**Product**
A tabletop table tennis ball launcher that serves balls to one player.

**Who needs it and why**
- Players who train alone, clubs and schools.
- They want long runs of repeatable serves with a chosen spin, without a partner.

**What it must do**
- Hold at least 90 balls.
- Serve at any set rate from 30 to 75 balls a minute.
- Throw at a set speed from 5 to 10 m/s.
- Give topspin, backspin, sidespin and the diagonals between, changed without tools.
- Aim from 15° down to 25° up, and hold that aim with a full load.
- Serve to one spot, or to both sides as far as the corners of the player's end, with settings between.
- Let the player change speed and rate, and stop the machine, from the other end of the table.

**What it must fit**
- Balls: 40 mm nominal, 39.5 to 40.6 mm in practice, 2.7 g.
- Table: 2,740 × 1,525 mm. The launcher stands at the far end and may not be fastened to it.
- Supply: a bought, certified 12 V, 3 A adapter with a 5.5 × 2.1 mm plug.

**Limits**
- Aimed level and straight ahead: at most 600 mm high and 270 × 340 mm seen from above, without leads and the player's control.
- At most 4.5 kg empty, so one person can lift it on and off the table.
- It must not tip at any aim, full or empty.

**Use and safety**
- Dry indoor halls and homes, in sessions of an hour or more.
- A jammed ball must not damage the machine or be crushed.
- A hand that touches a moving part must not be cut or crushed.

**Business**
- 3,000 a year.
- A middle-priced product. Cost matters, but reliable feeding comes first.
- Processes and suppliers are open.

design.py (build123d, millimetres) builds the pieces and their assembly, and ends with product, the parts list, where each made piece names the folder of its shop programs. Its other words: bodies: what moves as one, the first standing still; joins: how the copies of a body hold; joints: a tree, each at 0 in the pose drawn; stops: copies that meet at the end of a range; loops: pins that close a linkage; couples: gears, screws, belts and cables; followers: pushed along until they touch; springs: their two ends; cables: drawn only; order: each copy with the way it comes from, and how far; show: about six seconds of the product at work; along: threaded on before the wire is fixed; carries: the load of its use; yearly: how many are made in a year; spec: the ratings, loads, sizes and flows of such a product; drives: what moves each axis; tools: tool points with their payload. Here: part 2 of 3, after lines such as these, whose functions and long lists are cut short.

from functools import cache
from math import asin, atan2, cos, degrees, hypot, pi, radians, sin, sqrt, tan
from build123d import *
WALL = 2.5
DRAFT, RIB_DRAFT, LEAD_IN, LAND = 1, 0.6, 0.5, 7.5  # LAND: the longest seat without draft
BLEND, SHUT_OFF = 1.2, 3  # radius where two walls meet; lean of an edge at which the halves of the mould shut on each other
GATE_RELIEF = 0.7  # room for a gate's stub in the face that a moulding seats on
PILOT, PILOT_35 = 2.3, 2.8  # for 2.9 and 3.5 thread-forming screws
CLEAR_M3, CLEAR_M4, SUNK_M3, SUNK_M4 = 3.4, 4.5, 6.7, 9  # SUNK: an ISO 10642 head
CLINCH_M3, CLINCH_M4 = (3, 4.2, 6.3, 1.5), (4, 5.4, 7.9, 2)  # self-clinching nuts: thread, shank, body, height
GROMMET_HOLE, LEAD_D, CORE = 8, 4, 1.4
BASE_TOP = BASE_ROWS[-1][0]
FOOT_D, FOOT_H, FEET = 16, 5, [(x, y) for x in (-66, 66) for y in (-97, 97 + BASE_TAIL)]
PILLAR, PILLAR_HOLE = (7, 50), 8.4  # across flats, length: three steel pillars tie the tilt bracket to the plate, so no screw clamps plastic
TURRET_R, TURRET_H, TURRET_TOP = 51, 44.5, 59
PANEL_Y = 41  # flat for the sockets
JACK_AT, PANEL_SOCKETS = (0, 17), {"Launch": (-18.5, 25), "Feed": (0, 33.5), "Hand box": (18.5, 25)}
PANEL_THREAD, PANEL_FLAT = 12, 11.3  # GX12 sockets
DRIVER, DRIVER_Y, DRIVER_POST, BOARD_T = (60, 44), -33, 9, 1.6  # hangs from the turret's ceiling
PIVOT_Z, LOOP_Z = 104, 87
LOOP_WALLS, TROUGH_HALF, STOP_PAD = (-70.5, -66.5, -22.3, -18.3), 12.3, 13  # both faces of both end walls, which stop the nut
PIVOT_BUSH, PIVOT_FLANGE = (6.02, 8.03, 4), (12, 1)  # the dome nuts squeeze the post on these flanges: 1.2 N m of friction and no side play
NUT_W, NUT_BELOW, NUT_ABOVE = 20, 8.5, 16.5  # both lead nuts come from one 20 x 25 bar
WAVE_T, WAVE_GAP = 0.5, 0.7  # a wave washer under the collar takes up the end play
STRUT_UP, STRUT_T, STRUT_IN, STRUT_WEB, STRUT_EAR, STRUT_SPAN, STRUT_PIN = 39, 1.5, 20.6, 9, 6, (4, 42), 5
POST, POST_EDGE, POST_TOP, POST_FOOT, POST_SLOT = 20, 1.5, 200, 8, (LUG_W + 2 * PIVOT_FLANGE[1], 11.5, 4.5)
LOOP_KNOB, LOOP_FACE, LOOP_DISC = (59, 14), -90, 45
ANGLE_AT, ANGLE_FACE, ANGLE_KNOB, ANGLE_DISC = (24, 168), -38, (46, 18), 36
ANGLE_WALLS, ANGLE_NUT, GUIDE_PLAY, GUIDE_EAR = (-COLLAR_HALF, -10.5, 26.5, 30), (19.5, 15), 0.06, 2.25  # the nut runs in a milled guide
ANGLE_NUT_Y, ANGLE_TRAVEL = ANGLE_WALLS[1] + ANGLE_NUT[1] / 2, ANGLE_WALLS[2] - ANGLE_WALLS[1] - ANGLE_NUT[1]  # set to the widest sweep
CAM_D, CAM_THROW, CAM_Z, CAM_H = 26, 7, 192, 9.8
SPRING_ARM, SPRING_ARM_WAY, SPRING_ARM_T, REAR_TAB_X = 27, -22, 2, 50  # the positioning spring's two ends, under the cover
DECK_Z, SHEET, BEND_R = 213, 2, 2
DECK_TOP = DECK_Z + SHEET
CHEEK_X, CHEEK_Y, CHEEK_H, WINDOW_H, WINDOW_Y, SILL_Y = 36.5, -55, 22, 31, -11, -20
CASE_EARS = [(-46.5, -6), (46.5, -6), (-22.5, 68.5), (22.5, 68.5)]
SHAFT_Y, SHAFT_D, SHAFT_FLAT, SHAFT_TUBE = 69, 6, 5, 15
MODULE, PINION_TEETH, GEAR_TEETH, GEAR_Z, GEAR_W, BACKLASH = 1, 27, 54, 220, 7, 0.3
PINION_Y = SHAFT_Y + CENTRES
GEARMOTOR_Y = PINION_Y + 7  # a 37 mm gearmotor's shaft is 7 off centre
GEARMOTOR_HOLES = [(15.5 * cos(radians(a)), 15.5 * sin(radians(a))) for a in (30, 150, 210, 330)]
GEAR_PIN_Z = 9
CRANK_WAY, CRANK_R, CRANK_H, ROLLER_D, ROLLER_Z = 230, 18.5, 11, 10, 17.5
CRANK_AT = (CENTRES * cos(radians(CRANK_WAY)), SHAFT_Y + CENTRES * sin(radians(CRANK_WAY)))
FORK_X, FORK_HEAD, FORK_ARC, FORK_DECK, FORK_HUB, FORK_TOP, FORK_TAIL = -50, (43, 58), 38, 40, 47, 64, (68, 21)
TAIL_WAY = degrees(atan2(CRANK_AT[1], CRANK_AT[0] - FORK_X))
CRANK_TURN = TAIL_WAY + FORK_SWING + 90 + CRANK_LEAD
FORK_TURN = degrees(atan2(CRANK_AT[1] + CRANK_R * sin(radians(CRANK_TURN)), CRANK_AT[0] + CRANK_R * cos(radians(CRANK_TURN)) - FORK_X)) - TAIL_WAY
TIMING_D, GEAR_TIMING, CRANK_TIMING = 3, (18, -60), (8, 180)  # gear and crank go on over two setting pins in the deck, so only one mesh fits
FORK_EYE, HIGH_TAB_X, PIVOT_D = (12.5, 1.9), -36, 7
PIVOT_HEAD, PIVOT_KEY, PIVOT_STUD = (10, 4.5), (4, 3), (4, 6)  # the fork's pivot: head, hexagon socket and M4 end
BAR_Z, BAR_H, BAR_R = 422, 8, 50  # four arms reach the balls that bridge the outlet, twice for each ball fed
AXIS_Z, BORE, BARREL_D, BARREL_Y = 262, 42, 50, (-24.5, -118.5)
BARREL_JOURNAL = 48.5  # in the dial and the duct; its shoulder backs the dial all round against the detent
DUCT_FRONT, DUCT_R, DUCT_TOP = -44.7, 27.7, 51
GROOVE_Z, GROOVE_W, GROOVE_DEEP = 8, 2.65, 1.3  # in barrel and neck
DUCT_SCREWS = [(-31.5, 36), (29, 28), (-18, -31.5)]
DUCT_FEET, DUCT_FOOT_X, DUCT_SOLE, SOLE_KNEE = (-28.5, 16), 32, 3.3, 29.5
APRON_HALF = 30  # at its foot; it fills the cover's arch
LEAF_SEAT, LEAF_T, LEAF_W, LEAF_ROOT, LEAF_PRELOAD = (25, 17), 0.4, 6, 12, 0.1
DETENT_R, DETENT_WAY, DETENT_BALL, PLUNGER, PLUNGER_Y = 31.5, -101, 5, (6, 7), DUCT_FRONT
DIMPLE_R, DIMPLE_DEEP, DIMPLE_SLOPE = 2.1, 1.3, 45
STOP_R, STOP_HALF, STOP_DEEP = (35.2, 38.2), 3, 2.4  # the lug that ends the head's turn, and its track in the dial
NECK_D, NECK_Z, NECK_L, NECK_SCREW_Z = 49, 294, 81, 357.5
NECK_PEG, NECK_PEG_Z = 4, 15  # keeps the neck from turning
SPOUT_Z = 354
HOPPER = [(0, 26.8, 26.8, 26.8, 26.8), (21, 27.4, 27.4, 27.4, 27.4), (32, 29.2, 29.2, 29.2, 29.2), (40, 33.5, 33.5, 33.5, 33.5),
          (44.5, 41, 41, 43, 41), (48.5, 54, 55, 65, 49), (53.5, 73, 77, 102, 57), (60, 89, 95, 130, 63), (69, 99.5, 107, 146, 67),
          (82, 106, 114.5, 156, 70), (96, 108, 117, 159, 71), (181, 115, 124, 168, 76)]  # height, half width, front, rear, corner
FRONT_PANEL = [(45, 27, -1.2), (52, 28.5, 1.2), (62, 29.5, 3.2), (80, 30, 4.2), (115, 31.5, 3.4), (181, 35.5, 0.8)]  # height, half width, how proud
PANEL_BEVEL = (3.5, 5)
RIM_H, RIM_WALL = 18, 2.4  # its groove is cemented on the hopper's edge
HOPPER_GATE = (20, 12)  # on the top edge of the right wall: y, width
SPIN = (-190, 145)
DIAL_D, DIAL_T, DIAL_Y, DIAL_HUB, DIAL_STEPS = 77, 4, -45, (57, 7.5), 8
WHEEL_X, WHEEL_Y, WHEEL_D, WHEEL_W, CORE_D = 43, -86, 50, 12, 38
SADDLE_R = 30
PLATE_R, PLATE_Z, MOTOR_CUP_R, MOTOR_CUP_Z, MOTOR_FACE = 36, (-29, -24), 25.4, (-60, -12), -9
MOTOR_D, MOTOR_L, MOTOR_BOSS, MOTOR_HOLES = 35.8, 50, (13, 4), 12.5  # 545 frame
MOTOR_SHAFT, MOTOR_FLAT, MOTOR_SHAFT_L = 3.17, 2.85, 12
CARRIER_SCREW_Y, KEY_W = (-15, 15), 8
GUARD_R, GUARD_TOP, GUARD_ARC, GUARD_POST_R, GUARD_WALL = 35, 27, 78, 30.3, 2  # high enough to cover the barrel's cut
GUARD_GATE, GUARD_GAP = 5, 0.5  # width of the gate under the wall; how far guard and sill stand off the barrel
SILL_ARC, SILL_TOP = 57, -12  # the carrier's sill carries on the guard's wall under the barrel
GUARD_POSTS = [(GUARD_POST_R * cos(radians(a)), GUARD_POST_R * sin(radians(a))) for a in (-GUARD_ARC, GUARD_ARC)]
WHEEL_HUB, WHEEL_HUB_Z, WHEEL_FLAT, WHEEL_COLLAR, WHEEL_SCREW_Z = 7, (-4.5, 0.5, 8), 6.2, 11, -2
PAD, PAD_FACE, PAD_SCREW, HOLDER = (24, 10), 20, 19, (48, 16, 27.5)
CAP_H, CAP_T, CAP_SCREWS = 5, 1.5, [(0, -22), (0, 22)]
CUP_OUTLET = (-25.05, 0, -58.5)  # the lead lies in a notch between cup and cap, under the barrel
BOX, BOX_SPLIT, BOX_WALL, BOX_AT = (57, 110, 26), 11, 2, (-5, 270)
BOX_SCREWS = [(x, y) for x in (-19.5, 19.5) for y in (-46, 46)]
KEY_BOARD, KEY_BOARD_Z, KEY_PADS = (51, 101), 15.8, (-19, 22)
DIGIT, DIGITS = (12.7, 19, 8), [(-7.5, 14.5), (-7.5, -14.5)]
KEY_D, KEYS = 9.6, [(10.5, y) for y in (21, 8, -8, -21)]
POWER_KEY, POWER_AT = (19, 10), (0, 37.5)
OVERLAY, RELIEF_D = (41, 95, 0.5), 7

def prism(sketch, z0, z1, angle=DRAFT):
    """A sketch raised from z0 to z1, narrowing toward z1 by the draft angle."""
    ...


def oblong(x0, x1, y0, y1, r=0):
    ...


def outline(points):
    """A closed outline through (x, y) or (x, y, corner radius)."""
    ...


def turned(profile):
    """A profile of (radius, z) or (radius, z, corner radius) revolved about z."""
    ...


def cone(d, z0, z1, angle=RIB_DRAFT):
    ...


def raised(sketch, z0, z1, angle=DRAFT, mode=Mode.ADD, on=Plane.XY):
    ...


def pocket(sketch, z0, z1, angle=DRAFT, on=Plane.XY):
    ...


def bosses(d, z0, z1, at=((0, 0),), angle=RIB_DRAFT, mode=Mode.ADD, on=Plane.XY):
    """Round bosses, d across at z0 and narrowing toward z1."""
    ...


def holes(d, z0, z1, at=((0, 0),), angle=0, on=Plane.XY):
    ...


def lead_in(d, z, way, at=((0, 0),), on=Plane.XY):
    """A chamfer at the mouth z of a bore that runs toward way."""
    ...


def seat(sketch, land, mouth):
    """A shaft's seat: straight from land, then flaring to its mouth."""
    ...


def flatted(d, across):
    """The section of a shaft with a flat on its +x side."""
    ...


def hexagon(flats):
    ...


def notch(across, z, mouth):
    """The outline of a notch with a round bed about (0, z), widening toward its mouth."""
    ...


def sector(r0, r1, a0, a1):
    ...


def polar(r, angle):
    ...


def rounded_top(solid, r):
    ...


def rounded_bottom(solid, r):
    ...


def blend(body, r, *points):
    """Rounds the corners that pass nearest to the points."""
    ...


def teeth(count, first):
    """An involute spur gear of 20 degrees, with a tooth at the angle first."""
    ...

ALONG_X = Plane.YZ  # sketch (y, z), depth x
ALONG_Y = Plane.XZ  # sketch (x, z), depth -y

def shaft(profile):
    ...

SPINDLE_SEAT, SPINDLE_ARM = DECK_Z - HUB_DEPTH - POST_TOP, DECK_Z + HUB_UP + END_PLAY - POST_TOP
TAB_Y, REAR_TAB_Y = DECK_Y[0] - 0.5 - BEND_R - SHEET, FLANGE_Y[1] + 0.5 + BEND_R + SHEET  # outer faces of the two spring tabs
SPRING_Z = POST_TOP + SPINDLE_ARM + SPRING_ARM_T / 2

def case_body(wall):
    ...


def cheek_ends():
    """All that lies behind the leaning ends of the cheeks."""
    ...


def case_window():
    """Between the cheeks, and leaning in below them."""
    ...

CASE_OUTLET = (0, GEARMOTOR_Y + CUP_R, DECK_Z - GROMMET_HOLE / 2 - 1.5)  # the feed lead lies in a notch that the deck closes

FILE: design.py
def case_notch():
    rear = CASE_OUTLET[1] - SHAFT_Y
    return ALONG_Y.location * prism(notch(GROMMET_HOLE, CASE_OUTLET[2] - DECK_Z, 0), -rear - 1, 4 - rear, 0)


def make_gear_case():
    with BuildPart() as case:
        add(case_body(0))
        for x, y in CASE_EARS:
            root = (0, GEARMOTOR_Y - SHAFT_Y) if y > 0 else (0, y)
            with BuildSketch(mode=Mode.PRIVATE) as ear:
                SlotCenterPoint(((x + root[0]) / 2, (y + root[1]) / 2), (x, y), 8)
            raised(ear.sketch, 0, -WALL)
        add(prism(oblong(-CHEEK_X - WALL, CHEEK_X + WALL, CHEEK_Y - 1, WINDOW_Y + 2), 0, -CHEEK_H) & cheek_ends())
        add([case_body(WALL), case_window(), case_notch()], mode=Mode.SUBTRACT)
        holes(CLEAR_M3, 0, -WALL, CASE_EARS)
    return case.part


# ================================================================ Feed
def make_pinion():
    with BuildPart() as pinion:
        extrude(teeth(PINION_TEETH, 180 / PINION_TEETH), GEAR_W, dir=(0, 0, 1))
        holes(MODULE * PINION_TEETH - 7, GEAR_W, 3, angle=DRAFT)
        bosses(11, 3, GEAR_W + 5)
        seat(flatted(5.88, 5.38), 0, GEAR_W + 5)  # tight on the gearmotor's 6 mm flatted shaft
    return pinion.part


def make_gear():
    top = GEAR_PIN_Z + 2
    with BuildPart() as gear:
        extrude(teeth(GEAR_TEETH, 0), GEAR_W, dir=(0, 0, 1))
        holes(MODULE * GEAR_TEETH - 7.5, GEAR_W, 3, angle=DRAFT)
        with PolarLocations(0, 3, start_angle=30):
            raised(oblong(-24, 24, -0.9, 0.9), 3, GEAR_W - 1)
        bosses(12.5, 3, top)
        holes(SHAFT_D + 0.05, 0, top)
        holes(SHAFT_D + 0.5, top, LAND - 1, angle=3)
        pocket(oblong(-8, 8, -1.05, 1.05), top, GEAR_PIN_Z - 1, 0)  # the shaft's cross pin lies here
        holes(TIMING_D + 0.1, 0, 3, [polar(*GEAR_TIMING)])
    return gear.part


def make_feed_crank(stock=0):
    """The bore is moulded small by stock, and reamed."""
    arm, pin = GEAR_W + 1, [(CRANK_R, 0)]
    with BuildPart() as crank:
        extrude(teeth(PINION_TEETH, CRANK_WAY - 180 + 180 / PINION_TEETH - CRANK_TURN), arm, dir=(0, 0, 1))
        with BuildSketch(mode=Mode.PRIVATE) as web:
            Circle(MODULE * PINION_TEETH / 2 - 2.5)
            SlotCenterPoint((CRANK_R / 2, 0), (CRANK_R, 0), 9)
        raised(web.sketch, arm, CRANK_H)
        holes(MODULE * PINION_TEETH - 7, 0, arm, angle=DRAFT)
        bosses(12, arm, DECK_TOP + 0.1 - GEAR_Z)
        holes(PIVOT_D + 0.1 - stock, DECK_TOP - GEAR_Z, CRANK_H, angle=RIB_DRAFT if stock else 0)
        lead_in(PIVOT_D + 0.1, DECK_TOP + 0.1 - GEAR_Z, 1)
        bosses(7, CRANK_H, ROLLER_Z - 1, pin)
        bosses(5, ROLLER_Z - 1, ROLLER_Z, pin)
        holes(PILOT, arm, ROLLER_Z, pin)
        holes(TIMING_D + 0.1, arm, CRANK_H, [polar(*CRANK_TIMING)])
    return crank.part


def make_fork(stock=0):
    """The head's face pushes one ball into the barrel while its top holds back the queue. The bore is moulded small by stock, and reamed."""
    (inner, outer), (length, low), plate = FORK_HEAD, FORK_TAIL, FORK_DECK + 3
    tail = Plane.XY.rotated((0, 0, TAIL_WAY))
    with BuildPart() as fork:
        raised(outline([(0, -4), (inner - 12, 1), (inner + 1, 1), (inner, 12), (24, 12), polar(26, TAIL_WAY + 14), (-3, 4)]), FORK_DECK, plate)
        raised(oblong(-2, length, ROLLER_D / 2 - 0.15, ROLLER_D / 2 + 3.2), FORK_DECK, low, RIB_DRAFT, on=tail)
        raised(oblong(-2, length, ROLLER_D / 2 - 0.15, ROLLER_D / 2 + 6), FORK_DECK, plate, on=tail)
        raised(sector(inner, outer, 0, FORK_ARC), FORK_DECK, FORK_TOP)
        with BuildPart(mode=Mode.SUBTRACT) as room:
            raised(sector(inner + 2.2, outer - 2.2, 2.6, FORK_ARC - 2.6), FORK_DECK, FORK_TOP - WALL)
            fillet(room.edges().filter_by_position(Axis.Z, FORK_DECK + 1, FORK_TOP), BLEND)
        blend(fork, BLEND, (*polar(inner, 9), plate), tail.from_local_coords((length / 2, ROLLER_D / 2 + 3.2, FORK_DECK)))
        bosses(12.5, FORK_DECK, 0.1)
        bosses(12.5, FORK_DECK, FORK_HUB)
        holes(PIVOT_D + 0.1 - stock, 0, FORK_HUB, angle=RIB_DRAFT if stock else 0)
        holes(3.5, FORK_DECK, plate, [FORK_EYE])
        lead_in(PIVOT_D - 0.3, FORK_HUB, -1)
    return fork.part


CRANK_PIVOT, FORK_PIVOT = GEAR_Z + CRANK_H + 0.3 - DECK_TOP, FORK_HUB + 0.3


def pivot_profile(length):
    r = PIVOT_D / 2
    return [(r - 0.3, 0), (r, 0.3), (r, length - 0.3), (r - 0.3, length)]


def make_crank_pivot():
    with BuildPart() as pivot:
        add(shaft(pivot_profile(CRANK_PIVOT)))
        holes(4, 0, CRANK_PIVOT)
    return pivot.part


def fork_pivot_profile():
    r, head, top, stud, tip = PIVOT_D / 2, PIVOT_HEAD[0] / 2, FORK_PIVOT + PIVOT_HEAD[1], PIVOT_STUD[0] / 2, -PIVOT_STUD[1]
    return [(stud - 0.5, tip), (stud, tip + 0.5), (stud, -1.5), (stud - 0.45, -1.5), (stud - 0.45, 0), (r - 0.3, 0), (r, 0.3), (r, FORK_PIVOT),
            (head, FORK_PIVOT), (head, top - 0.5), (head - 0.5, top)]


def make_fork_pivot():
    (flats, deep), top = PIVOT_KEY, FORK_PIVOT + PIVOT_HEAD[1]
    with BuildPart() as pivot:
        add(shaft(fork_pivot_profile()))
        holes(flats, top, top - deep - 0.5)
        pocket(hexagon(flats + 0.05), top, top - deep, 0)
    return pivot.part


SHAFT_Z = CAM_Z + 0.2
SHAFT_L = BAR_Z + BAR_H - 0.2 - SHAFT_Z


def stirrer_shaft_profile():
    r = SHAFT_D / 2
    return [(r - 0.4, 0), (r, 0.4), (r, SHAFT_L - 0.4), (r - 0.4, SHAFT_L)]


def make_stirrer_shaft():
    with BuildPart() as rod:
        add(shaft(stirrer_shaft_profile()))
        for end, way, flat in ((0, 1, CAM_H - 0.2), (SHAFT_L, -1, BAR_H - 0.2)):
            pocket(oblong(SHAFT_FLAT - SHAFT_D / 2, SHAFT_D, -SHAFT_D, SHAFT_D), end, end + way * flat, 0)
            holes(2.5, end, end + way * 8)
            holes(2.05, end + way * 8, end + way * 9)
        holes(1.98, -SHAFT_D, SHAFT_D, [(0, GEAR_Z + GEAR_PIN_Z - SHAFT_Z)], on=ALONG_X)
    return rod.part


def make_stirring_bar():
    with BuildPart() as bar:
        with BuildSketch(mode=Mode.PRIVATE) as blade:
            SlotOverall(2 * BAR_R, 4.5)
        with PolarLocations(0, 2, angular_range=180):
            add(rounded_top(prism(blade.sketch, 0, BAR_H - 1), 1.2))
        bosses(11, 0, BAR_H)
        pocket(flatted(SHAFT_D + 0.05, SHAFT_FLAT + 0.05), 0, BAR_H, 0)
    return bar.part


# ================================================================ Duct, neck and hopper
def socket_wall(r, start, end):
    """The bore of a socket with the rib that lies in its tube's groove."""
    a, b, crest = start + GROOVE_Z, start + GROOVE_Z + GROOVE_W, r - GROOVE_DEEP + 0.1
    return [(r, start - 0.2), (r, a + 0.1), (crest, a + 0.25), (crest, b - 0.25), (r, b - 0.1), (r, end)]


@cache
def duct_room():
    """The ball's way, run out past both sockets."""
    r, neck, start, top, front = BORE / 2, NECK_Z - AXIS_Z, -BARREL_Y[0], DUCT_TOP + 3, 3 - DUCT_FRONT
    with BuildPart() as room:
        add(Rot(0, 0, 90) * turned([(0, -r - 0.3), (r + 0.5, -r + 0.3, 15), (r + 0.5, neck - 1), *socket_wall(NECK_D / 2, neck, top), (0, top)]))
        add(ALONG_Y.location * Rot(0, 0, 90) * turned([(0, 3), (r - 0.3, 3), (r, start - 1), *socket_wall(BARREL_JOURNAL / 2 + 0.15, start, front), (0, front)]))
    return room.part


def under_soles():
    """The duct's soles rise toward the middle, so that they bear at the screws."""
    foot, end = DECK_TOP - AXIS_Z, DUCT_FOOT_X + 5.5
    return ALONG_Y.location * prism(outline([(0, foot + SOLE_KNEE * tan(radians(SHUT_OFF))), (SOLE_KNEE, foot), (end, foot), (end, foot - 30), (0, foot - 30)]), -80, 80, 0)


def duct_half():
    """What both halves share, drawn on the +x side of the parting plane."""
    r, neck, foot, start = BORE / 2, NECK_Z - AXIS_Z, DECK_TOP - AXIS_Z, -BARREL_Y[0]
    socket = NECK_D / 2 + WALL
    with BuildPart() as half:
        add(turned([(0, -r - 2.9), (r + 3, -r - 2.2, 17.5), (r + 3, neck - 6), (socket, neck - 1), (socket, DUCT_TOP - 0.3), (NECK_D / 2 - 2, DUCT_TOP), (0, DUCT_TOP)]))
        add(ALONG_Y.location * turned([(0, 2), (r + 2.2, 2), (r + 2.5, start - 5), (DUCT_R, start - 1), (DUCT_R, -DUCT_FRONT - 0.5), (r, -DUCT_FRONT - 0.2), (0, -DUCT_FRONT - 0.2)]))
        pocket(oblong(-60, 0, -60, 60), -60, 60, 0)
        with BuildPart():  # apron
            raised(oblong(DUCT_FRONT, DUCT_FRONT + 2.8, foot - 1, -12), 0, APRON_HALF, RIB_DRAFT, on=ALONG_X)
            raised(oblong(-APRON_HALF, APRON_HALF, 2 * DUCT_FRONT, 0), foot - 1, 0, SHUT_OFF, Mode.INTERSECT)
        raised(oblong(10.6, 13.4, foot - 1, -8), 0, r + 2, RIB_DRAFT, on=ALONG_X)  # rear leg
        raised(oblong(DUCT_FRONT + 1, DUCT_FEET[0] - 5, foot - 1, foot + DUCT_SOLE), 0, DUCT_R - 0.3, RIB_DRAFT, on=ALONG_X)
        for y in DUCT_FEET:
            raised(oblong(y - 5.8, y + 5.8, foot - 1, foot + DUCT_SOLE), 0, DUCT_FOOT_X + 5, RIB_DRAFT, on=ALONG_X)
            with BuildSketch(mode=Mode.PRIVATE) as eye:
                with BuildLine():
                    end = CenterArc((DUCT_FOOT_X, y), 2.2, 92, 176)
                    Polyline(end @ 1, (DUCT_FOOT_X + 6, y - 2.4), (DUCT_FOOT_X + 6, y + 2.4), end @ 0)
                make_face()
            pocket(eye.sketch, foot - 1, foot + 4, 0)
        add(under_soles(), mode=Mode.SUBTRACT)
        blend(half, BLEND, (r / 2, DUCT_FRONT + 2.8, foot + DUCT_SOLE), (r / 2, 13.4, foot + DUCT_SOLE))
        blend(half, BLEND, (r / 2, DUCT_FRONT + 2.8, -DUCT_R + 2))
        raised(oblong(-36, -20, 20, 41, 4), 0, WALL, on=ALONG_X)  # flanges for the three screws
        raised(oblong(20, 33.5, 22, 36, 4), 0, WALL, on=ALONG_X)
        raised(oblong(-27, -13, -35.8, -15, 4), 0, WALL, on=ALONG_X)
        blend(half, 1, (12.8, 13.3, -19), (13.7, 10.7, -19.9), (20.6, 12, -8.2))  # roots of the leg and of two flanges
        blend(half, 1, (WALL, -25.2, -27.6), (WALL, -21.5, -25.5), (WALL, -16.3, -23.3))
        blend(half, 1, (WALL, -30.4, 27.6), (WALL, -26.9, 36), (WALL, -25.9, 29.3))
        raised(oblong(DIAL_Y - STOP_DEEP + 0.4, DUCT_FRONT + 1, -STOP_R[1], -STOP_R[0]), 0, STOP_HALF, RIB_DRAFT, on=ALONG_X)  # stop for the dial
    return half.part


def fork_gate(width):
    """The notch in the duct's back through which the fork's head comes."""
    return ALONG_X.location * prism(oblong(12, 26, -10.5, 19.5), 0, width, SHUT_OFF)


def make_duct_right():
    (x, y), gap = LEAF_SEAT, LEAF_W / 2 + 0.6
    with BuildPart() as duct:
        add(duct_half())
        bosses(8, 0, 4, DUCT_SCREWS, on=ALONG_X)
        bosses(6.6, 8, x, [(y, 0)], on=ALONG_X)
        raised(oblong(2, 3.6, -LEAF_ROOT / 2, LEAF_ROOT / 2), BORE / 2 - 1, x + LEAF_PRELOAD, on=ALONG_X)  # rests that the retaining spring's shoulders press on
        add([duct_room(), fork_gate(7)], mode=Mode.SUBTRACT)
        holes(3.2, 0, 4, DUCT_SCREWS, on=ALONG_X)
        holes(5.1, 0, 1.7, DUCT_SCREWS, on=ALONG_X)
        holes(PILOT, x, x - 10, [(y, 0)], RIB_DRAFT, ALONG_X)
        pocket(oblong(BARREL_Y[0] - 0.5, 10, -gap, gap), DUCT_R + 1, 5, on=ALONG_X)  # the retaining spring reaches through
    return duct.part


DETENT_AT = polar(DETENT_R, DETENT_WAY)


@cache
def duct_left_moulding():
    arm, (x, z), (d, length) = DECK_TOP + FORK_DECK - AXIS_Z, DETENT_AT, PLUNGER
    with BuildPart() as duct:
        add(duct_half())
        mirror(about=Plane.YZ, mode=Mode.REPLACE)
        bosses(7, 0, -10, DUCT_SCREWS, on=ALONG_X)
        bosses(5, 0, 1.5, DUCT_SCREWS, on=ALONG_X)
        raised(oblong(DUCT_FRONT + 1, PLUNGER_Y + length + 3, z - d / 2 - 2, -BORE / 2), 0, x - d / 2 - 2, on=ALONG_X)  # block for the detent
        add([duct_room(), fork_gate(-14)], mode=Mode.SUBTRACT)
        holes(d - 0.3, -DUCT_FRONT, -PLUNGER_Y - length - 0.5, [DETENT_AT], RIB_DRAFT, ALONG_Y)  # cored by a slide, then reamed
        holes(PILOT, 1.5, -10, DUCT_SCREWS, RIB_DRAFT, ALONG_X)
        bosses(NECK_PEG - 0.1, -NECK_D / 2 - 1, 2.5 - NECK_D / 2, [(0, NECK_Z + NECK_PEG_Z - AXIS_Z)], on=ALONG_X)
        pocket(oblong(-15.5, 26, arm - 1.5, arm + 4.5), -DUCT_R - 1, -5, on=ALONG_X)  # the fork's arm swings here
    return duct.part


def make_duct_left():
    d, floor = PLUNGER[0], -PLUNGER_Y - PLUNGER[1]
    with BuildPart() as duct:
        add(duct_left_moulding())
        holes(d - 0.07, -DUCT_FRONT, floor, [DETENT_AT], on=ALONG_Y)  # the ball plunger is pressed down to the end of this hole
        lead_in(d - 0.07, -DUCT_FRONT, -1, [DETENT_AT], ALONG_Y)
    return duct.part


LEAF_BACK, LEAF_FLAT, LEAF_SHOULDER, LEAF_R, LEAF_HOLE = 4, 17, 15.5, 2, 3.1
LEAF_BENDS = [(-15, 35.4), (30, 6.1), (-30, 6.1), (30, 2.5)]  # each bend and the run after it: ramp, both flanks of the pocket, tip


def make_retaining_spring():
    """Lies along +x from its screw. Its pocket holds the fed ball clear of the drop, barrel up or down, until the next ball pushes it into the wheel."""
    with BuildPart() as leaf:
        with BuildSketch(Plane.XZ):
            with BuildLine():
                run = Line((0, LEAF_T / 2), (LEAF_FLAT, LEAF_T / 2))
                for angle, length in LEAF_BENDS:
                    knee = JernArc(run @ 1, run % 1, LEAF_R + LEAF_T / 2, angle)
                    run = Line(knee @ 1, knee @ 1 + (knee % 1) * length)
            trace(line_width=LEAF_T)
        extrude(amount=LEAF_W / 2, both=True)
        raised(oblong(-LEAF_BACK, LEAF_SHOULDER, -LEAF_ROOT / 2, LEAF_ROOT / 2, 1), 0, LEAF_T, 0)
        holes(LEAF_HOLE, 0, LEAF_T)
    return leaf.part


def groove_wall(r):
    return [(r, GROOVE_Z), (r - GROOVE_DEEP, GROOVE_Z), (r - GROOVE_DEEP, GROOVE_Z + GROOVE_W), (r, GROOVE_Z + GROOVE_W)]


def neck_profile():
    r = NECK_D / 2
    return [(r - 0.5, 0), (r, 0.5), *groove_wall(r), (r, NECK_L - 0.5), (r - 0.5, NECK_L)]


NECK_MOUTH = (2.2, 5)  # funnel for the ball: wider by, over
BARREL_MOUTH = [(22.6, 0), (22, 1.5), (22, 31), (BORE / 2, 36)]  # room for the retaining spring


def make_neck():
    with BuildPart() as neck:
        add(turned([(BORE / 2, 0), *neck_profile(), (BORE / 2 + NECK_MOUTH[0], NECK_L), (BORE / 2, NECK_L - NECK_MOUTH[1])]))
        holes(3, 0, NECK_D, [(0, NECK_SCREW_Z - NECK_Z)], on=ALONG_Y)
        holes(NECK_PEG, 0, -NECK_D, [(0, NECK_PEG_Z)], on=ALONG_X)
    return neck.part


@cache
def hopper_rows(count=40):
    """Sections at even steps on a smooth curve through HOPPER, each with the angle of its side wall."""
    steps = [hypot(b[0] - a[0], b[1] - a[1]) for a, b in zip(HOPPER, HOPPER[1:])]
    rates = [[(v - u) / h for u, v in zip(a, b)] for a, b, h in zip(HOPPER, HOPPER[1:], steps)]
    slopes = [rates[0], *([2 * p * q / (p + q) for p, q in zip(a, b)] for a, b in zip(rates, rates[1:])), rates[-1]]
    slopes[-2] = rates[-1]
    rows = []
    for i in range(count):
        s, k = i * sum(steps) / (count - 1), 0
        while k < len(steps) - 1 and s > steps[k]:
            s, k = s - steps[k], k + 1
        t, h = s / steps[k], steps[k]
        ends = list(zip(HOPPER[k], HOPPER[k + 1], slopes[k], slopes[k + 1]))
        row = [(1 + 2 * t) * (1 - t) ** 2 * a + t * (1 - t) ** 2 * h * p + t * t * (3 - 2 * t) * b + t * t * (t - 1) * h * q for a, b, p, q in ends]
        dz, dx = [6 * t * (1 - t) * (b - a) / h + (1 - t) * (1 - 3 * t) * p + t * (3 * t - 2) * q for a, b, p, q in ends[:2]]
        rows.append((*row, atan2(dx, dz)))
    return rows


def moved_out(row, by):
    z, *sizes, lean = row
    return z - by * sin(lean), *(size + by * cos(lean) for size in sizes)


def hopper_section(z, half, front, rear, corner, count=32):
    corner = min(corner, half, (front + rear) / 2)
    flat, side, arc = half - corner, front + rear - 2 * corner, corner * pi / 2
    points = []
    for k in range(count + 1):
        s = k * 2 * (flat + side / 2 + arc) / count
        turn = (min(max(s - flat, 0), arc) + min(max(s - flat - arc - side, 0), arc)) / corner
        x = min(s, flat) - max(s - flat - 2 * arc - side, 0) + corner * sin(turn)
        points.append((x, corner - front + min(max(s - flat - arc, 0), side) - corner * cos(turn), z))
    points += [(-x, y, z) for x, y, z in points[-2:0:-1]]
    return Wire([Edge.make_spline(points, periodic=True, parameters=list(range(2 * count + 1)))])


def panel_section(z, half, front, rear, corner, width, lean):
    face = [(x, corner - front - sqrt(corner ** 2 - max(abs(x) - half + corner, 0) ** 2), z) for x in (width * k / 4 for k in range(-4, 5))]
    x, y = width + PANEL_BEVEL[0], face[0][1] + PANEL_BEVEL[1] / max(cos(lean), 0.4)
    back = [face[-1], (x, y, z), (x, -10, z), (-x, -10, z), (-x, y, z), face[0]]
    return Wire([Edge.make_spline(face, parameters=list(range(9))), *Wire.make_polygon(back, close=False).edges()])


def hopper_body(wall):
    rows = [row for row in hopper_rows() if not wall or row[0] > NECK_Z + NECK_L - SPOUT_Z - 3]
    shell, panel = [moved_out(row, -wall) for row in rows], []
    for row in (row for row in rows if row[0] > FRONT_PANEL[0][0]):
        low, high = next(pair for pair in zip(FRONT_PANEL, FRONT_PANEL[1:]) if pair[1][0] > row[0] - 0.1)
        _, half, proud = (a + (b - a) * (row[0] - low[0]) / (high[0] - low[0]) for a, b in zip(low, high))
        panel.append((*moved_out(row, proud - wall), half - 0.6 * wall, row[-1]))
    shell[-1], panel[-1] = ((HOPPER[-1][0] + wall, *last[1:]) for last in (shell[-1], panel[-1]))
    return Solid.make_loft([hopper_section(*row) for row in shell]) + Solid.make_loft([panel_section(*row) for row in panel])


@cache
def hopper_room():
    return hopper_body(WALL)


SPOUT_SEAT, SHAFT_BOSS = NECK_Z + NECK_L - SPOUT_Z, (49.5, 58)


@cache
def hopper_moulding():
    r = NECK_D / 2
    with BuildPart() as hopper:
        add(hopper_body(0))
        add(hopper_room(), mode=Mode.SUBTRACT)
        add(turned([(r - 1.2, SPOUT_SEAT - 4), (r + 1.8, SPOUT_SEAT - 4), (r + 1.8, SPOUT_SEAT + 5), (r - 1.1, SPOUT_SEAT + 1.5)]))  # seat on the neck
        holes(NECK_D + 0.6, 0, SPOUT_SEAT, angle=RIB_DRAFT)
        holes(NECK_D - 2.4, SPOUT_SEAT - 1, SPOUT_SEAT + 3)
        bosses(11, *SHAFT_BOSS, [(0, SHAFT_Y)], DRAFT)
        holes(SHAFT_D + 0.5, SHAFT_BOSS[0] - 8, SHAFT_BOSS[1], [(0, SHAFT_Y)])
    return hopper.part


def make_hopper():
    with BuildPart() as hopper:
        add(hopper_moulding())
        holes(3.2, BORE / 2, NECK_D, [(0, NECK_SCREW_Z - SPOUT_Z)], on=ALONG_Y)
    return hopper.part


def rim_plan(grow):
    _, half, front, rear, corner = HOPPER[-1]
    return oblong(-half - grow, half + grow, -front - FRONT_PANEL[-1][2] - grow, rear + grow, corner + grow)


def make_rim():
    lip, inner, half, (y, width) = RIM_H - 8, -WALL - 1.7, HOPPER[-1][1], HOPPER_GATE
    with BuildPart() as rim:
        add(rounded_top(prism(rim_plan(RIM_WALL + 0.4), 0, RIM_H), 3.5))
        pocket(rim_plan(0.45), 0, lip, RIB_DRAFT)
        pocket(rim_plan(0.3), lip, RIM_H - WALL, RIB_DRAFT)
        raised(rim_plan(inner), RIM_H - WALL, lip, RIB_DRAFT)
        pocket(rim_plan(inner - 2), RIM_H, lip)
        for side in (-1, 1):  # room for the hopper's gate, whichever way round the rim goes on
            pocket(Pos(side * (half - 1.5), y) * oblong(-1.6, 1.6, -width, width, 1), RIM_H - WALL, RIM_H - WALL + GATE_RELIEF)
    return rim.part


# ================================================================ Head
BARREL_L, SADDLE_Z, BARREL_SHOULDER = (BARREL_Y[0] - y for y in (BARREL_Y[1], WHEEL_Y, DIAL_Y - DIAL_HUB[1]))


def barrel_profile():
    r, journal = BARREL_D / 2, BARREL_JOURNAL / 2
    return [(journal - 0.5, 0), (journal, 0.5), *groove_wall(journal), (journal, BARREL_SHOULDER), (r, BARREL_SHOULDER), (r, BARREL_L - 0.5), (r - 0.5, BARREL_L)]


def make_barrel():
    r = BORE / 2
    with BuildPart() as barrel:
        add(turned([*reversed(BARREL_MOUTH), *barrel_profile(), (r + 0.5, BARREL_L), (r, BARREL_L - 0.5)]))
        holes(2 * SADDLE_R, -BARREL_D, BARREL_D, [(WHEEL_X, SADDLE_Z)], on=ALONG_Y)
        holes(4, 0, BARREL_D, [(0, SADDLE_Z + y) for y in CARRIER_SCREW_Y], on=ALONG_Y)
        with BuildSketch(ALONG_X):
            with Locations((0, SADDLE_Z)):
                SlotOverall(*PAD, rotation=90)
        extrude(amount=-BARREL_D, mode=Mode.SUBTRACT)
        holes(3, 0, -BARREL_D, [(0, SADDLE_Z + z) for z in (-PAD_SCREW, PAD_SCREW)], on=ALONG_X)
    return barrel.part


def make_dial():
    r, hub, lug = DIAL_D / 2, DIAL_HUB[0] / 2, degrees(STOP_HALF / STOP_R[0])
    with BuildPart() as dial:
        add(turned([(BARREL_JOURNAL / 2 + 0.1, 0), (r, 0), (r - 0.1, DIAL_T, 1), (hub, DIAL_T), (hub - 0.1, DIAL_HUB[1], 0.6), (BARREL_JOURNAL / 2 + 0.2, DIAL_HUB[1])]))
        pocket(oblong(-KEY_W / 2 - 0.1, KEY_W / 2 + 0.1, -hub - 1, -BORE / 2), DIAL_HUB[1], DIAL_T)  # notch for the carrier's key
        pocket(sector(STOP_R[0] - 0.5, r + 1, SPIN[0] - 90 - lug, SPIN[1] - 90 + lug), 0, STOP_DEEP, 0)  # track of the stop
        holes(2 * DIMPLE_R, 0, DIMPLE_DEEP, [polar(DETENT_R, DETENT_WAY + k * 360 / DIAL_STEPS) for k in range(DIAL_STEPS)], 90 - DIMPLE_SLOPE)  # detents
        with PolarLocations(DETENT_R, DIAL_STEPS):
            pocket(oblong(0, 4.5, -0.5, 0.5), DIAL_T, DIAL_T - 0.3, 0)  # ticks
    return dial.part


def carrier_plan(grow):
    with BuildSketch() as sketch:
        Circle(PLATE_R + grow)
        add(oblong(-WHEEL_X - 11.5 - grow, 0, -22 - grow, DIAL_Y - DIAL_HUB[1] - WHEEL_Y + grow, 3 + grow))
    return sketch.sketch


@cache
def motor_room():
    r, (low, high) = MOTOR_CUP_R - WALL, MOTOR_CUP_Z
    return turned([(0, low), (r, low), (r - 0.5, high - WALL, BLEND), (MOTOR_D / 2 + 0.4, high - WALL), (MOTOR_D / 2 + 0.3, MOTOR_FACE, 1), (0, MOTOR_FACE)])

def cup_notch():
    x, _, z = CUP_OUTLET
    return ALONG_X.location * prism(notch(GROMMET_HOLE, z, MOTOR_CUP_Z[0]), x - 1, x + 2 * WALL, 0)


def make_carrier():
    (low, high), r, rear = PLATE_Z, MOTOR_CUP_R, DIAL_Y - DIAL_HUB[1] - WHEEL_Y
    seats = [(-WHEEL_X, y) for y in CARRIER_SCREW_Y]
    with BuildPart() as carrier:
        raised(carrier_plan(0), low, high)
        raised(oblong(-WHEEL_X - KEY_W / 2, -WHEEL_X + KEY_W / 2, rear - 1, rear + 3), low, high)
        add(rounded_top(prism(carrier_plan(-2) - oblong(-2 * WHEEL_X, -WHEEL_X + 11.5, -PLATE_R, PLATE_R), low, high - 3), 1), mode=Mode.SUBTRACT)
        raised(oblong(-WHEEL_X - 11.5, -WHEEL_X + 11.5, -22, rear, 3), low, low - 7)  # box under the barrel
        add(rounded_top(prism(oblong(-WHEEL_X - 9.6, -WHEEL_X + 9.5, -20.1, rear - 1.9, 1.3), low - 7, high - 3), 1), mode=Mode.SUBTRACT)
        bosses(9, high - 3, low, seats)
        bosses(6.5, high - 3, low, GUARD_POSTS)
        add(turned([(0, MOTOR_CUP_Z[0]), (r - 0.4, MOTOR_CUP_Z[0]), (r, high - 1), (r - 0.3, MOTOR_CUP_Z[1], 1), (MOTOR_D / 2 + 2.6, MOTOR_CUP_Z[1], BLEND),
                    (MOTOR_D / 2 + 2.5, MOTOR_FACE + 2, 1), (0, MOTOR_FACE + 2)]))
        blend(carrier, BLEND, (0, r, high), (0, r, high - 3))
        with BuildPart():  # sill that keeps fingers out of the wedge under the barrel
            raised(sector(GUARD_R - GUARD_WALL, GUARD_R, 180 - SILL_ARC, 180 + SILL_ARC), high - 1, SILL_TOP, RIB_DRAFT)
            holes(BARREL_D + 2 * GUARD_GAP, -60, 60, [(-WHEEL_X, 0)], on=ALONG_Y)
        add([motor_room(), cup_notch()], mode=Mode.SUBTRACT)
        bosses(5.5, MOTOR_CUP_Z[1] - WALL, MOTOR_CUP_Z[0], CAP_SCREWS)
        holes(1.7, MOTOR_CUP_Z[0], MOTOR_CUP_Z[0] + 9, CAP_SCREWS)
        holes(BARREL_D, -60, 60, [(-WHEEL_X, 0)], on=ALONG_Y)
        holes(13.1, MOTOR_FACE, MOTOR_FACE + 2)  # the motor's 13 mm pilot
        holes(3.2, MOTOR_FACE, MOTOR_FACE + 2, [(0, -MOTOR_HOLES), (0, MOTOR_HOLES)])
        holes(CLEAR_M4, low, high, seats)
        holes(3.2, low, high, GUARD_POSTS)
        pocket(oblong(GUARD_R - GUARD_WALL - 0.4, GUARD_R, -GUARD_GATE / 2 - 1, GUARD_GATE / 2 + 1, 0.5), high, high - GATE_RELIEF)  # room for the guard's gate
    return carrier.part


def make_motor_cap():
    """A shallow cup over the motor's rear boss and tags; z = 0 is the seam."""
    r, floor, (x, _, z) = MOTOR_CUP_R - WALL, CAP_T - CAP_H, CUP_OUTLET
    with BuildPart() as cap:
        add(rounded_bottom(cone(2 * MOTOR_CUP_R - 0.8, 0, -CAP_H, DRAFT), 1.5))
        holes(2 * r, 0, floor, angle=DRAFT)
        with PolarLocations(0, 4, start_angle=45):  # lips that centre it
            raised(sector(r - 1.5, r + 0.5, -10, 10), floor, 0)
            raised(sector(r - 1.4, r - 0.1, -9, 9), 0, 2.5, 3)
        bosses(5.5, floor, 0, CAP_SCREWS)
        holes(2.4, -CAP_H, 0, CAP_SCREWS)
        holes(GROMMET_HOLE, x - 1, x + WALL + 1, [(0, z - MOTOR_CUP_Z[0])], on=ALONG_X)
        holes(5, -CAP_H, floor)
        with PolarLocations(14.5, 6):  # vents
            pocket(oblong(-4, 4, -1.25, 1.25, 1.2), -CAP_H, floor, 0)
    return cap.part


@cache
def guard_room():
    top = GUARD_TOP - GUARD_WALL
    return turned([(0, PLATE_Z[1]), (GUARD_R - GUARD_WALL, PLATE_Z[1]), (GUARD_R - GUARD_WALL - 0.6, top, 0.5), (0, top)])


def guard_mouth():
    """The notch that fits over the barrel; the ends of the guard's wall lean."""
    return ALONG_Y.location * Pos(-WHEEL_X, 0) * prism(notch(BARREL_D + 2 * GUARD_GAP, 0, PLATE_Z[1] - 1), -GUARD_R - 1, GUARD_R + 1, 0)


def make_guard():
    low, ceiling = PLATE_Z[1], GUARD_TOP - GUARD_WALL
    with BuildPart() as guard:
        add(turned([(0, low), (GUARD_R, low), (GUARD_R - 0.6, GUARD_TOP, 2), (0, GUARD_TOP)]))
        add([guard_room(), guard_mouth()], mode=Mode.SUBTRACT)
        bosses(7.6, ceiling, low, GUARD_POSTS)
        bosses(7.6, ceiling, GUARD_TOP, GUARD_POSTS)
        holes(4, GUARD_TOP, low + 11, GUARD_POSTS, RIB_DRAFT)
        holes(2.45, low, low + 11, GUARD_POSTS, RIB_DRAFT)
    return guard.part


def wheel_hub_profile():
    (low, flange, top), r, collar = WHEEL_HUB_Z, WHEEL_HUB / 2, WHEEL_COLLAR / 2
    return [(collar - 0.3, low), (collar, low + 0.3), (collar, flange), (r, flange), (r, top - 0.4), (r - 0.4, top)]


def make_wheel_hub():
    low, flange, top = WHEEL_HUB_Z
    with BuildPart() as hub:
        add(shaft(wheel_hub_profile()))
        pocket(oblong(WHEEL_FLAT - WHEEL_HUB / 2, WHEEL_HUB, -WHEEL_HUB, WHEEL_HUB), flange, top, 0)
        holes(3, low, top)
        holes(3.2, low, MOTOR_FACE + MOTOR_SHAFT_L)  # slides on until it stands on the shaft's tip
        holes(3, 0, WHEEL_COLLAR, [(0, WHEEL_SCREW_Z)], on=ALONG_X)
    return hub.part


def make_wheel_core():
    r, half, flange, top = CORE_D / 2, WHEEL_W / 2, WHEEL_HUB_Z[1], WHEEL_HUB_Z[2] + 0.1
    with BuildPart() as core:
        add(turned([(0, flange), (5.9, flange), (6, half - WALL, BLEND), (r - 2.5, half - WALL, BLEND), (r - 2.2, -half), (r - 0.1, -half), (r, 0), (r - 0.1, half),
                    (6, half, BLEND), (5.9, top), (0, top)]))
        pocket(flatted(WHEEL_HUB + 0.03, WHEEL_FLAT + 0.03), flange, top, 0)
    return core.part


def make_tyre():
    """Microcellular polyurethane of about 25 Shore A: the ball sinks 2 mm into it with about 12 N."""
    r, half = CORE_D / 2, WHEEL_W / 2
    with BuildPart() as tyre:
        add(turned([(r - 0.1, -half), (WHEEL_D / 2, -half, 0.8), (WHEEL_D / 2, half, 0.8), (r - 0.1, half), (r, 0)]))
    return tyre.part


def make_pad():
    """Along x lies the barrel's axis."""
    length, width, r = PAD[0] - 0.3, PAD[1] - 0.3, BARREL_D / 2
    with BuildPart() as pad:
        with BuildSketch(Plane.XY.offset(PAD_FACE)):
            SlotOverall(length, width)
        extrude(amount=r - PAD_FACE)
        chamfer(pad.faces().sort_by(Axis.Z)[0].edges(), 1.2)
        bosses(2 * r, -length, length, angle=0, mode=Mode.INTERSECT, on=ALONG_X)
    return pad.part


def make_pad_holder():
    length, width, top = HOLDER
    with BuildPart() as holder:
        add(rounded_top(prism(oblong(-length / 2, length / 2, -width / 2, width / 2, 3), BARREL_D / 2 - 1.2, top), 0.8))
        holes(BARREL_D, -length, length, on=ALONG_X)
        holes(CLEAR_M3, BORE / 2, top, [(-PAD_SCREW, 0), (PAD_SCREW, 0)])
    return holder.part


# ================================================================ Hand box
def box_plan(grow):
    return oblong(-BOX[0] / 2 - grow, BOX[0] / 2 + grow, -BOX[1] / 2 - grow, BOX[1] / 2 + grow, 5 + grow)


def oval(length, width):
    with BuildSketch() as sketch:
        Ellipse(length / 2, width / 2)
    return sketch.sketch


def face_openings():
    with BuildSketch() as sketch:
        with Locations(DIGITS):
            Rectangle(DIGIT[0] + 0.5, DIGIT[1] + 0.5)
        with Locations(KEYS):
            Circle(KEY_D / 2 + 0.2)
        with Locations(POWER_AT):
            add(oval(POWER_KEY[0] + 0.4, POWER_KEY[1] + 0.4))
    return sketch.sketch


def relief_notch():
    return ALONG_Y.location * Pos(0, BOX_SPLIT) * cone(RELIEF_D, -BOX[1] / 2 + 4, -BOX[1] / 2 - 1, 0)


def box_top_room():
    return rounded_top(prism(box_plan(-BOX_WALL), BOX_SPLIT, BOX[2] - BOX_WALL - 0.3), 1)


def make_box_top():
    top, (width, length, recess) = BOX[2], OVERLAY
    board = KEY_BOARD_Z + BOARD_T
    with BuildPart() as shell:
        add(rounded_top(prism(box_plan(0), BOX_SPLIT, top), 3))
        for y in (-14, 10):  # hooks to hang it by
            raised(oblong(BOX[0] / 2 - 1, BOX[0] / 2 + 4, y, y + 4, 0.8), BOX_SPLIT, BOX_SPLIT + 4)
        add([box_top_room(), relief_notch()], mode=Mode.SUBTRACT)
        pocket(oblong(-width / 2 - 0.2, width / 2 + 0.2, -length / 2 - 0.2, length / 2 + 0.2, 3.2), top, top - recess, 0)
        extrude(Pos(0, 0, top) * face_openings(), -4, mode=Mode.SUBTRACT)
        bosses(6, top - BOX_WALL, board, BOX_SCREWS)
        holes(PILOT, board, top - BOX_WALL + 0.2, BOX_SCREWS)
    return shell.part


BOX_SCREW_Z = KEY_BOARD_Z - 2


def make_box_bottom():
    with BuildPart() as shell:
        add(rounded_bottom(prism(box_plan(0), BOX_SPLIT, 0), 3))
        add(rounded_bottom(prism(box_plan(-BOX_WALL), BOX_SPLIT, BOX_WALL), 1), mode=Mode.SUBTRACT)
        add(relief_notch(), mode=Mode.SUBTRACT)
        for side in (-1, 1):  # ribs that locate the top
            for y in (-30, 0, 30):
                x = side * (BOX[0] / 2 - BOX_WALL - 1.1)
                raised(oblong(x - 1.4, x + 1.4, y - 0.85, y + 0.85), BOX_WALL, BOX_SPLIT, RIB_DRAFT)
                raised(oblong(x - 1, x + 1, y - 0.7, y + 0.7), BOX_SPLIT, BOX_SPLIT + 2.5, 3)
        bosses(9.6, BOX_WALL, KEY_BOARD_Z, BOX_SCREWS)
        holes(6.4, 0, BOX_SCREW_Z, BOX_SCREWS, RIB_DRAFT)
        holes(3.2, BOX_SCREW_Z, KEY_BOARD_Z, BOX_SCREWS)
        bosses(5, BOX_WALL, KEY_BOARD_Z, [(KEYS[0][0], 0), (0, 28)])  # posts under the keys
        holes(2.5, KEY_BOARD_Z, BOX_WALL, [(KEYS[0][0], 0), (0, 28)], RIB_DRAFT)
    return shell.part


def overlay_plan():
    with BuildSketch() as sketch:
        RectangleRounded(*OVERLAY[:2], 3)
        add(face_openings(), mode=Mode.SUBTRACT)
    return sketch.sketch


def make_overlay():
    with BuildPart() as overlay:
        extrude(overlay_plan(), OVERLAY[2])
    return overlay.part


KEY_SKIRT = BOX[2] - BOX_WALL - 0.3 - KEY_BOARD_Z - BOARD_T


def rubber_key(length, width):
    """A cap on a thin skirt that stands on the board, with a plunger over the switch."""
    with BuildPart() as key:
        extrude(oval(length + 2.6, width + 2.6), KEY_SKIRT)
        extrude(oval(length + 1.6, width + 1.6), KEY_SKIRT - 0.5, mode=Mode.SUBTRACT)
        extrude(Pos(0, 0, KEY_SKIRT) * oval(length, width), 3.5)
        fillet(key.faces().sort_by(Axis.Z)[-1].edges(), 0.8)
        bosses(4, KEY_SKIRT - 0.5, 2.2)
    return key.part


def make_key():
    return rubber_key(KEY_D, KEY_D)


def make_power_key():
    return rubber_key(*POWER_KEY)


def make_key_board():
    with BuildPart() as board:
        Box(*KEY_BOARD, BOARD_T, align=(Align.CENTER, Align.CENTER, Align.MIN))
        holes(3.2, 0, BOARD_T, BOX_SCREWS)
    return board.part


# ================================================================ Springs
def placed(place, point):
    return tuple((place * Pos(*point)).position)


FORK_PLACE = Location((FORK_X, 0, DECK_TOP), (0, 0, FORK_TURN))
SPRING_ARM_PLACE = Location((0, 0, POST_TOP + SPINDLE_ARM), (0, 0, SPRING_ARM_WAY))
FORK_HOOKS = (HIGH_TAB_X, TAB_Y - 0.65, DECK_TOP + FORK_DECK + 1.5), placed(Pos(0, -0.7) * FORK_PLACE, (*FORK_EYE, FORK_DECK + 1.5))
SWEEP_HOOKS = placed(Pos(0, -0.3) * SPRING_ARM_PLACE, (SPRING_ARM, 0, SPRING_ARM_T / 2)), (REAR_TAB_X + 0.6, REAR_TAB_Y + 0.9, SPRING_Z)
BALL_Y = DIAL_Y + DETENT_BALL / 2 / cos(radians(DIMPLE_SLOPE)) - DIMPLE_R * tan(radians(DIMPLE_SLOPE))  # seated in its dimple
FORK_COIL, SWEEP_COIL = (8, 0.9), (7.5, 0.9)  # outside, wire; the fork spring gives 0.09 to 0.19 N m; the positioning spring gives 0.18 N m at least, more than the sweep's reversals ask


def span(ends):
    return (Vector(ends[1]) - Vector(ends[0])).length


def between(ends):
    return Plane(ends[0], x_dir=(0, 0, 1), z_dir=Vector(ends[1]) - Vector(ends[0])).location


def ring(bore, outside, height):
    with BuildPart() as part:
        with BuildSketch():
            Circle(outside / 2)
            Circle(bore / 2, mode=Mode.SUBTRACT)
        extrude(amount=height)
    return part.part


def hooked_coil(outside, wire, ends):
    r, length = (outside - wire) / 2, span(ends)
    with BuildPart() as spring:
        with BuildLine(Plane.XZ) as loop:
            leg = Line((r, outside), (r, outside / 2))
            JernArc(leg @ 1, leg % 1, r, -220)
        with BuildSketch(Plane((r, 0, outside))):
            Circle(0.45 * wire)
        sweep(path=loop.line)
        mirror(about=Plane.XY.offset(length / 2))
        add(Pos(0, 0, 2 * r) * ring(outside - 2 * wire, outside, length - 4 * r))
    return spring.part


def make_fork_spring():
    return hooked_coil(*FORK_COIL, FORK_HOOKS)


def make_positioning_spring():
    return hooked_coil(*SWEEP_COIL, SWEEP_HOOKS)


# ================================================================ Bought parts
PAN_HEADS = {2.2: (4, 1.8), 2.5: (5, 2.1), 2.9: (5.5, 2.4), 3: (5.6, 2.4), 3.5: (6.6, 2.9), 4: (8, 3.1)}  # ISO 7045 and ISO 7049


def pan_screw(d, length, tapping=False):
    (head, high), r = PAN_HEADS[d], d / 2
    tip = [(0.1 * d, -length), (r, 0.8 * d - length)] if tapping else [(0.38 * d, -length), (r, 0.12 * d - length)]
    with BuildPart() as screw:
        add(shaft([*tip, (r, 0), (head / 2, 0), (head / 2, high, 0.55 * high)]))
        for turn in (0, 90):
            pocket(Rot(0, 0, turn) * oblong(-0.5 * d, 0.5 * d, -0.12 * d, 0.12 * d), high, 0.35 * high, 0)
    return screw.part


def sunk_screw(d, head, length):
    with BuildPart() as screw:
        add(shaft([(0.4 * d, -length), (d / 2, 0.1 * d - length), (d / 2, (d - head) / 2), (head / 2, 0)]))
        pocket(hexagon(0.65 * d), 0, -0.44 * d, 0)
    return screw.part


def set_screw(d, length):
    with BuildPart() as screw:
        add(shaft([(0.38 * d, -length), (d / 2, 0.12 * d - length), (d / 2, 0)]))
        pocket(hexagon(d / 2), 0, -0.39 * length, 0)
    return screw.part


def dowel(d, length):
    return shaft([(0.4 * d, 0), (d / 2, 0.1 * d), (d / 2, length - 0.1 * d), (0.4 * d, length)])


def e_clip(groove, outside, thick):
    with BuildPart() as clip:
        add(ring(groove, outside, thick))
        pocket(oblong(0, outside, -0.42 * groove, 0.42 * groove), 0, thick, 0)
    return clip.part


def nut(d, flats, high, crown=(), deep=None):
    with BuildPart() as part:
        raised(hexagon(flats), 0, high, 0)
        add(shaft([(flats / 2, 0), (flats * 0.6, flats * 0.08), (flats * 0.6, high - flats * 0.08), (flats / 2, high)]), mode=Mode.INTERSECT)
        if crown:
            add(shaft(crown))
        holes(d, 0, deep or 2 * high)
    return part.part


def clinch_nut(d, shank, body, high):
    return turned([(d / 2, -0.9), (shank / 2, -0.9), (shank / 2, 0), (body / 2, 0), (body / 2, high), (d / 2, high)])


def pillar():
    flats, length = PILLAR
    with BuildPart() as spacer:
        raised(hexagon(flats), 0, length, 0)
        holes(4, 0, 10)
        holes(4, length, length - 10)
    return spacer.part


def pivot_bush():
    (bore, outside, length), (flange, thick) = PIVOT_BUSH, PIVOT_FLANGE
    return turned([(bore / 2, thick), (flange / 2, thick), (flange / 2, 0), (outside / 2, 0), (outside / 2, thick - length + 0.5), (outside / 2 - 0.3, thick - length), (bore / 2, thick - length)])


def plunger():
    """The sleeve of a ball plunger; its spring is inside."""
    (d, length), ball = PLUNGER, DETENT_BALL / 2 + 0.03
    return turned([(0, -length), (d / 2 - 0.3, -length), (d / 2, 0.3 - length), (d / 2, 0), (ball, 0), (ball, 0.7 - length), (0, 0.7 - length)])


def panel_socket():
    """Comes through the panel, whose face is z = 0, from inside."""
    with BuildPart() as socket:
        raised(flatted(PANEL_THREAD, PANEL_FLAT), -WALL, 8, 0)
        add(shaft([(4.5, -WALL - 7), (4.5, -WALL - 2), (7.5, -WALL - 2), (7.5, -WALL)]))
        holes(9.1, 8, 0.5)
        raised(oblong(-0.6, 0.6, 3.7, 5), 0.5, 7.5, 0)  # key
    return socket.part


def panel_plug():
    """Its ring screws on the socket; its tail clamps the lead."""
    with BuildPart() as plug:
        add(turned([(0, 1), (4.5, 1), (4.5, 8), (6, 8), (6, 3.5), (7.5, 3.5), (7.5, 11, 0.8), (5.7, 11), (5.7, 24), (4.2, 28), (5, 28), (5, 33), (LEAD_D / 2, 33), (LEAD_D / 2, 18), (0, 18)]))
        pocket(oblong(-0.7, 0.7, 3.6, 5), 1, 7.8, 0)
    return plug.part


def jack():
    with BuildPart() as socket:
        add(shaft([(3.25, -13), (3.25, -8), (4, -8), (4, 0), (5, 0), (5, 2)]))
        add(Pos(0, 0, -7) * ring(2, 5.8, 9), mode=Mode.SUBTRACT)
    return socket.part


def grommet():
    r = GROMMET_HOLE / 2
    return turned([(LEAD_D / 2, -WALL - 1.5), (r - 0.3, -WALL - 1.5), (r + 0.6, -WALL), (r, -WALL), (r, 0), (r + 1.5, 0), (r + 1.5, 2, 1.2), (LEAD_D / 2, 2)])


def strain_relief():
    r = RELIEF_D / 2
    ribs = [p for k in range(4) for p in ((5.5 - 0.5 * k, 4 * k), (5.3 - 0.5 * k, 4 * k + 2.5), (r, 4 * k + 2.5), (r, 4 * k + 4))]
    return turned([(LEAD_D / 2, -4), (4.7, -4), (4.7, -2.3), (r, -2.3), (r, 0), *ribs[:-1], (LEAD_D / 2, 14.5)])


def motor_case(rows, tags, shaft_at, boss, screw_holes, shaft_d):
    """The can of a motor below its face, with its pilot, tapped holes and two terminals."""
    with BuildPart() as case:
        add(shaft(rows))
        bosses(boss[0], 0, boss[1], [shaft_at], 0)
        holes(shaft_d + 0.04, boss[1], -10, [shaft_at])
        holes(3, 0, -5, screw_holes)
        for x in (-TERMINAL_X, TERMINAL_X):
            raised(oblong(x - 0.3, x + 0.3, -1.5, 1.5), rows[1][1], rows[1][1] - tags, 0)
    return case.part


TERMINAL_X, GEARMOTOR_L = 12, 64
LAUNCH_HOLES = [(-MOTOR_HOLES, 0), (MOTOR_HOLES, 0)]


def launch_motor():
    r, (boss, high) = MOTOR_D / 2, MOTOR_BOSS
    return motor_case([(boss / 2, -MOTOR_L - high), (boss / 2, -MOTOR_L), (r, -MOTOR_L, 1), (r, 0, 1)], 3, (0, 0), MOTOR_BOSS, LAUNCH_HOLES, MOTOR_SHAFT)


def launch_shaft():
    with BuildPart() as output:
        add(Pos(0, 0, -10) * dowel(MOTOR_SHAFT, MOTOR_SHAFT_L + 10))
        pocket(oblong(MOTOR_FLAT - MOTOR_SHAFT / 2, 3, -3, 3), MOTOR_BOSS[1] + 0.5, MOTOR_SHAFT_L, 0)
    return output.part


def gearmotor():
    return motor_case([(5, -GEARMOTOR_L - 3), (5, -GEARMOTOR_L), (17, -GEARMOTOR_L, 1), (17, -27), (18.5, -27), (18.5, 0)], 3, (0, PINION_Y - GEARMOTOR_Y), (12, 6), GEARMOTOR_HOLES, 6)


def gearmotor_shaft():
    with BuildPart() as output:
        add(shaft([(3, -10), (3, 20.5), (2.5, 21)]))
        pocket(oblong(2.5, 6, -6, 6), GEAR_Z - DECK_Z, 21, 0)
    return output.part


def connector(length, width, height):
    """A keyed header with its plug in place."""
    with BuildPart() as part:
        raised(oblong(-length / 2, length / 2, -width / 2, width / 2), 0, 0.7 * height, 0)
        raised(oblong(0.5 - length / 2, length / 2 - 0.5, 0.6 - width / 2, width / 2 - 1.2), 0, height, 0)
        raised(oblong(-1.2, 1.2, 0, width / 2), 0, 0.9 * height, 0)
    return part.part


def digit():
    width, length, high = DIGIT
    with BuildPart() as display:
        raised(oblong(-width / 2, width / 2, -length / 2, length / 2), 0, high, 0)
        for y in (-6.4, 0, 6.4):
            pocket(oblong(-2.6, 2.6, y - 0.7, y + 0.7), high, high - 0.2, 0)
        for x, y in ((x, y) for x in (-3.5, 3.5) for y in (-3.2, 3.2)):
            pocket(oblong(x - 0.7, x + 0.7, y - 2.6, y + 2.6), high, high - 0.2, 0)
    return display.part


# ================================================================ Assembly
FRONT, RIGHT, DOWN, QUARTER = (90, 0, 0), (0, 90, 0), (180, 0, 0), (0, 0, 90)
BOARD_PLACE = Location((0, DRIVER_Y, TURRET_TOP - WALL - DRIVER_POST), (0, 180, 0))
PLUG_H = {"J1": 16, "J2": 16, "J3": 10, "J4": 10}
LEAN = tan(radians(DRAFT))
CRANK_PLACE = Location((*CRANK_AT, GEAR_Z), (0, 0, CRANK_TURN))
ROLLER_PLACE = CRANK_PLACE * Pos(CRANK_R, 0, ROLLER_Z)
HEAD = Location((WHEEL_X, WHEEL_Y, AXIS_Z))
PAD_PLACE = Plane((0, WHEEL_Y, AXIS_Z), x_dir=(0, 1, 0), z_dir=(-1, 0, 0)).location
LEAF_PLACE = Plane((*LEAF_SEAT, AXIS_Z), x_dir=(0, -1, 0), z_dir=(1, 0, 0)).location
HAND = Location((*BOX_AT, 0), (0, 0, 180))
LOOP_AXIS = Location((0, LOOP_WALLS[3], LOOP_Z), FRONT)
ANGLE_AXIS = Location((ANGLE_AT[0], ANGLE_WALLS[3], ANGLE_AT[1]), FRONT)
KNOBS = [Location((0, LOOP_FACE, LOOP_Z), FRONT), Location((ANGLE_AT[0], ANGLE_FACE, ANGLE_AT[1]), FRONT)]
ARM_PLACE = Location((ANGLE_AT[0], ANGLE_NUT_Y, ANGLE_AT[1] + NUT_ABOVE))
SHAFT_ENDS = [Location((0, SHAFT_Y, CAM_Z), DOWN), Location((0, SHAFT_Y, BAR_Z + BAR_H))]
CRANK_TOP = Location((*CRANK_AT, DECK_TOP + CRANK_PIVOT))
STRUT_HALF = STRUT_IN / 2 + STRUT_T + 0.15
GROMMETS = [Location(CASE_OUTLET, (-90, 0, 0)), HEAD * Location(CUP_OUTLET, (0, -90, 0))]
PANEL = {name: Location((x, PANEL_Y - z * LEAN, BASE_TOP + z), (DRAFT - 90, 0, 0)) for name, (x, z) in {"Supply": JACK_AT, **PANEL_SOCKETS}.items()}
DETENT = (DETENT_AT[0], BALL_Y, AXIS_Z + DETENT_AT[1])

if __name__ == "__main__":
    m25x8, m3x5, m3x6, m3x8, m4x8, m4x12 = (pan_screw(*size) for size in ((2.5, 8), (3, 5), (3, 6), (3, 8), (4, 8), (4, 12)))
    sunk_m3x10, sunk_m4x12, clinch_m3, clinch_m4 = sunk_screw(3, SUNK_M3, 10), sunk_screw(4, SUNK_M4, 12), clinch_nut(*CLINCH_M3), clinch_nut(*CLINCH_M4)
    cap_tapper, short_tapper, long_tapper, hub_tapper = (pan_screw(d, length, True) for d, length in ((2.2, 13), (2.9, 9.5), (2.9, 13), (3.5, 9.5)))
    washer_m25, wave_m5, wave_m8 = ring(2.7, 8, 0.8), ring(5.3, 10, WAVE_T), ring(8.4, 16, WAVE_T)
    foot, spacer, bush = shaft([(FOOT_D / 2 - 1.3, -FOOT_H), (FOOT_D / 2, 0)]), pillar(), pivot_bush()
    dome_nut, flange_nut = nut(5, 8, 4.4, [(3.8, 4), (3.8, 10.5, 3.6)], 7.8), nut(5, 8, 5, [(5.9, 0), (5.9, 0.9), (3.8, 1.8)])
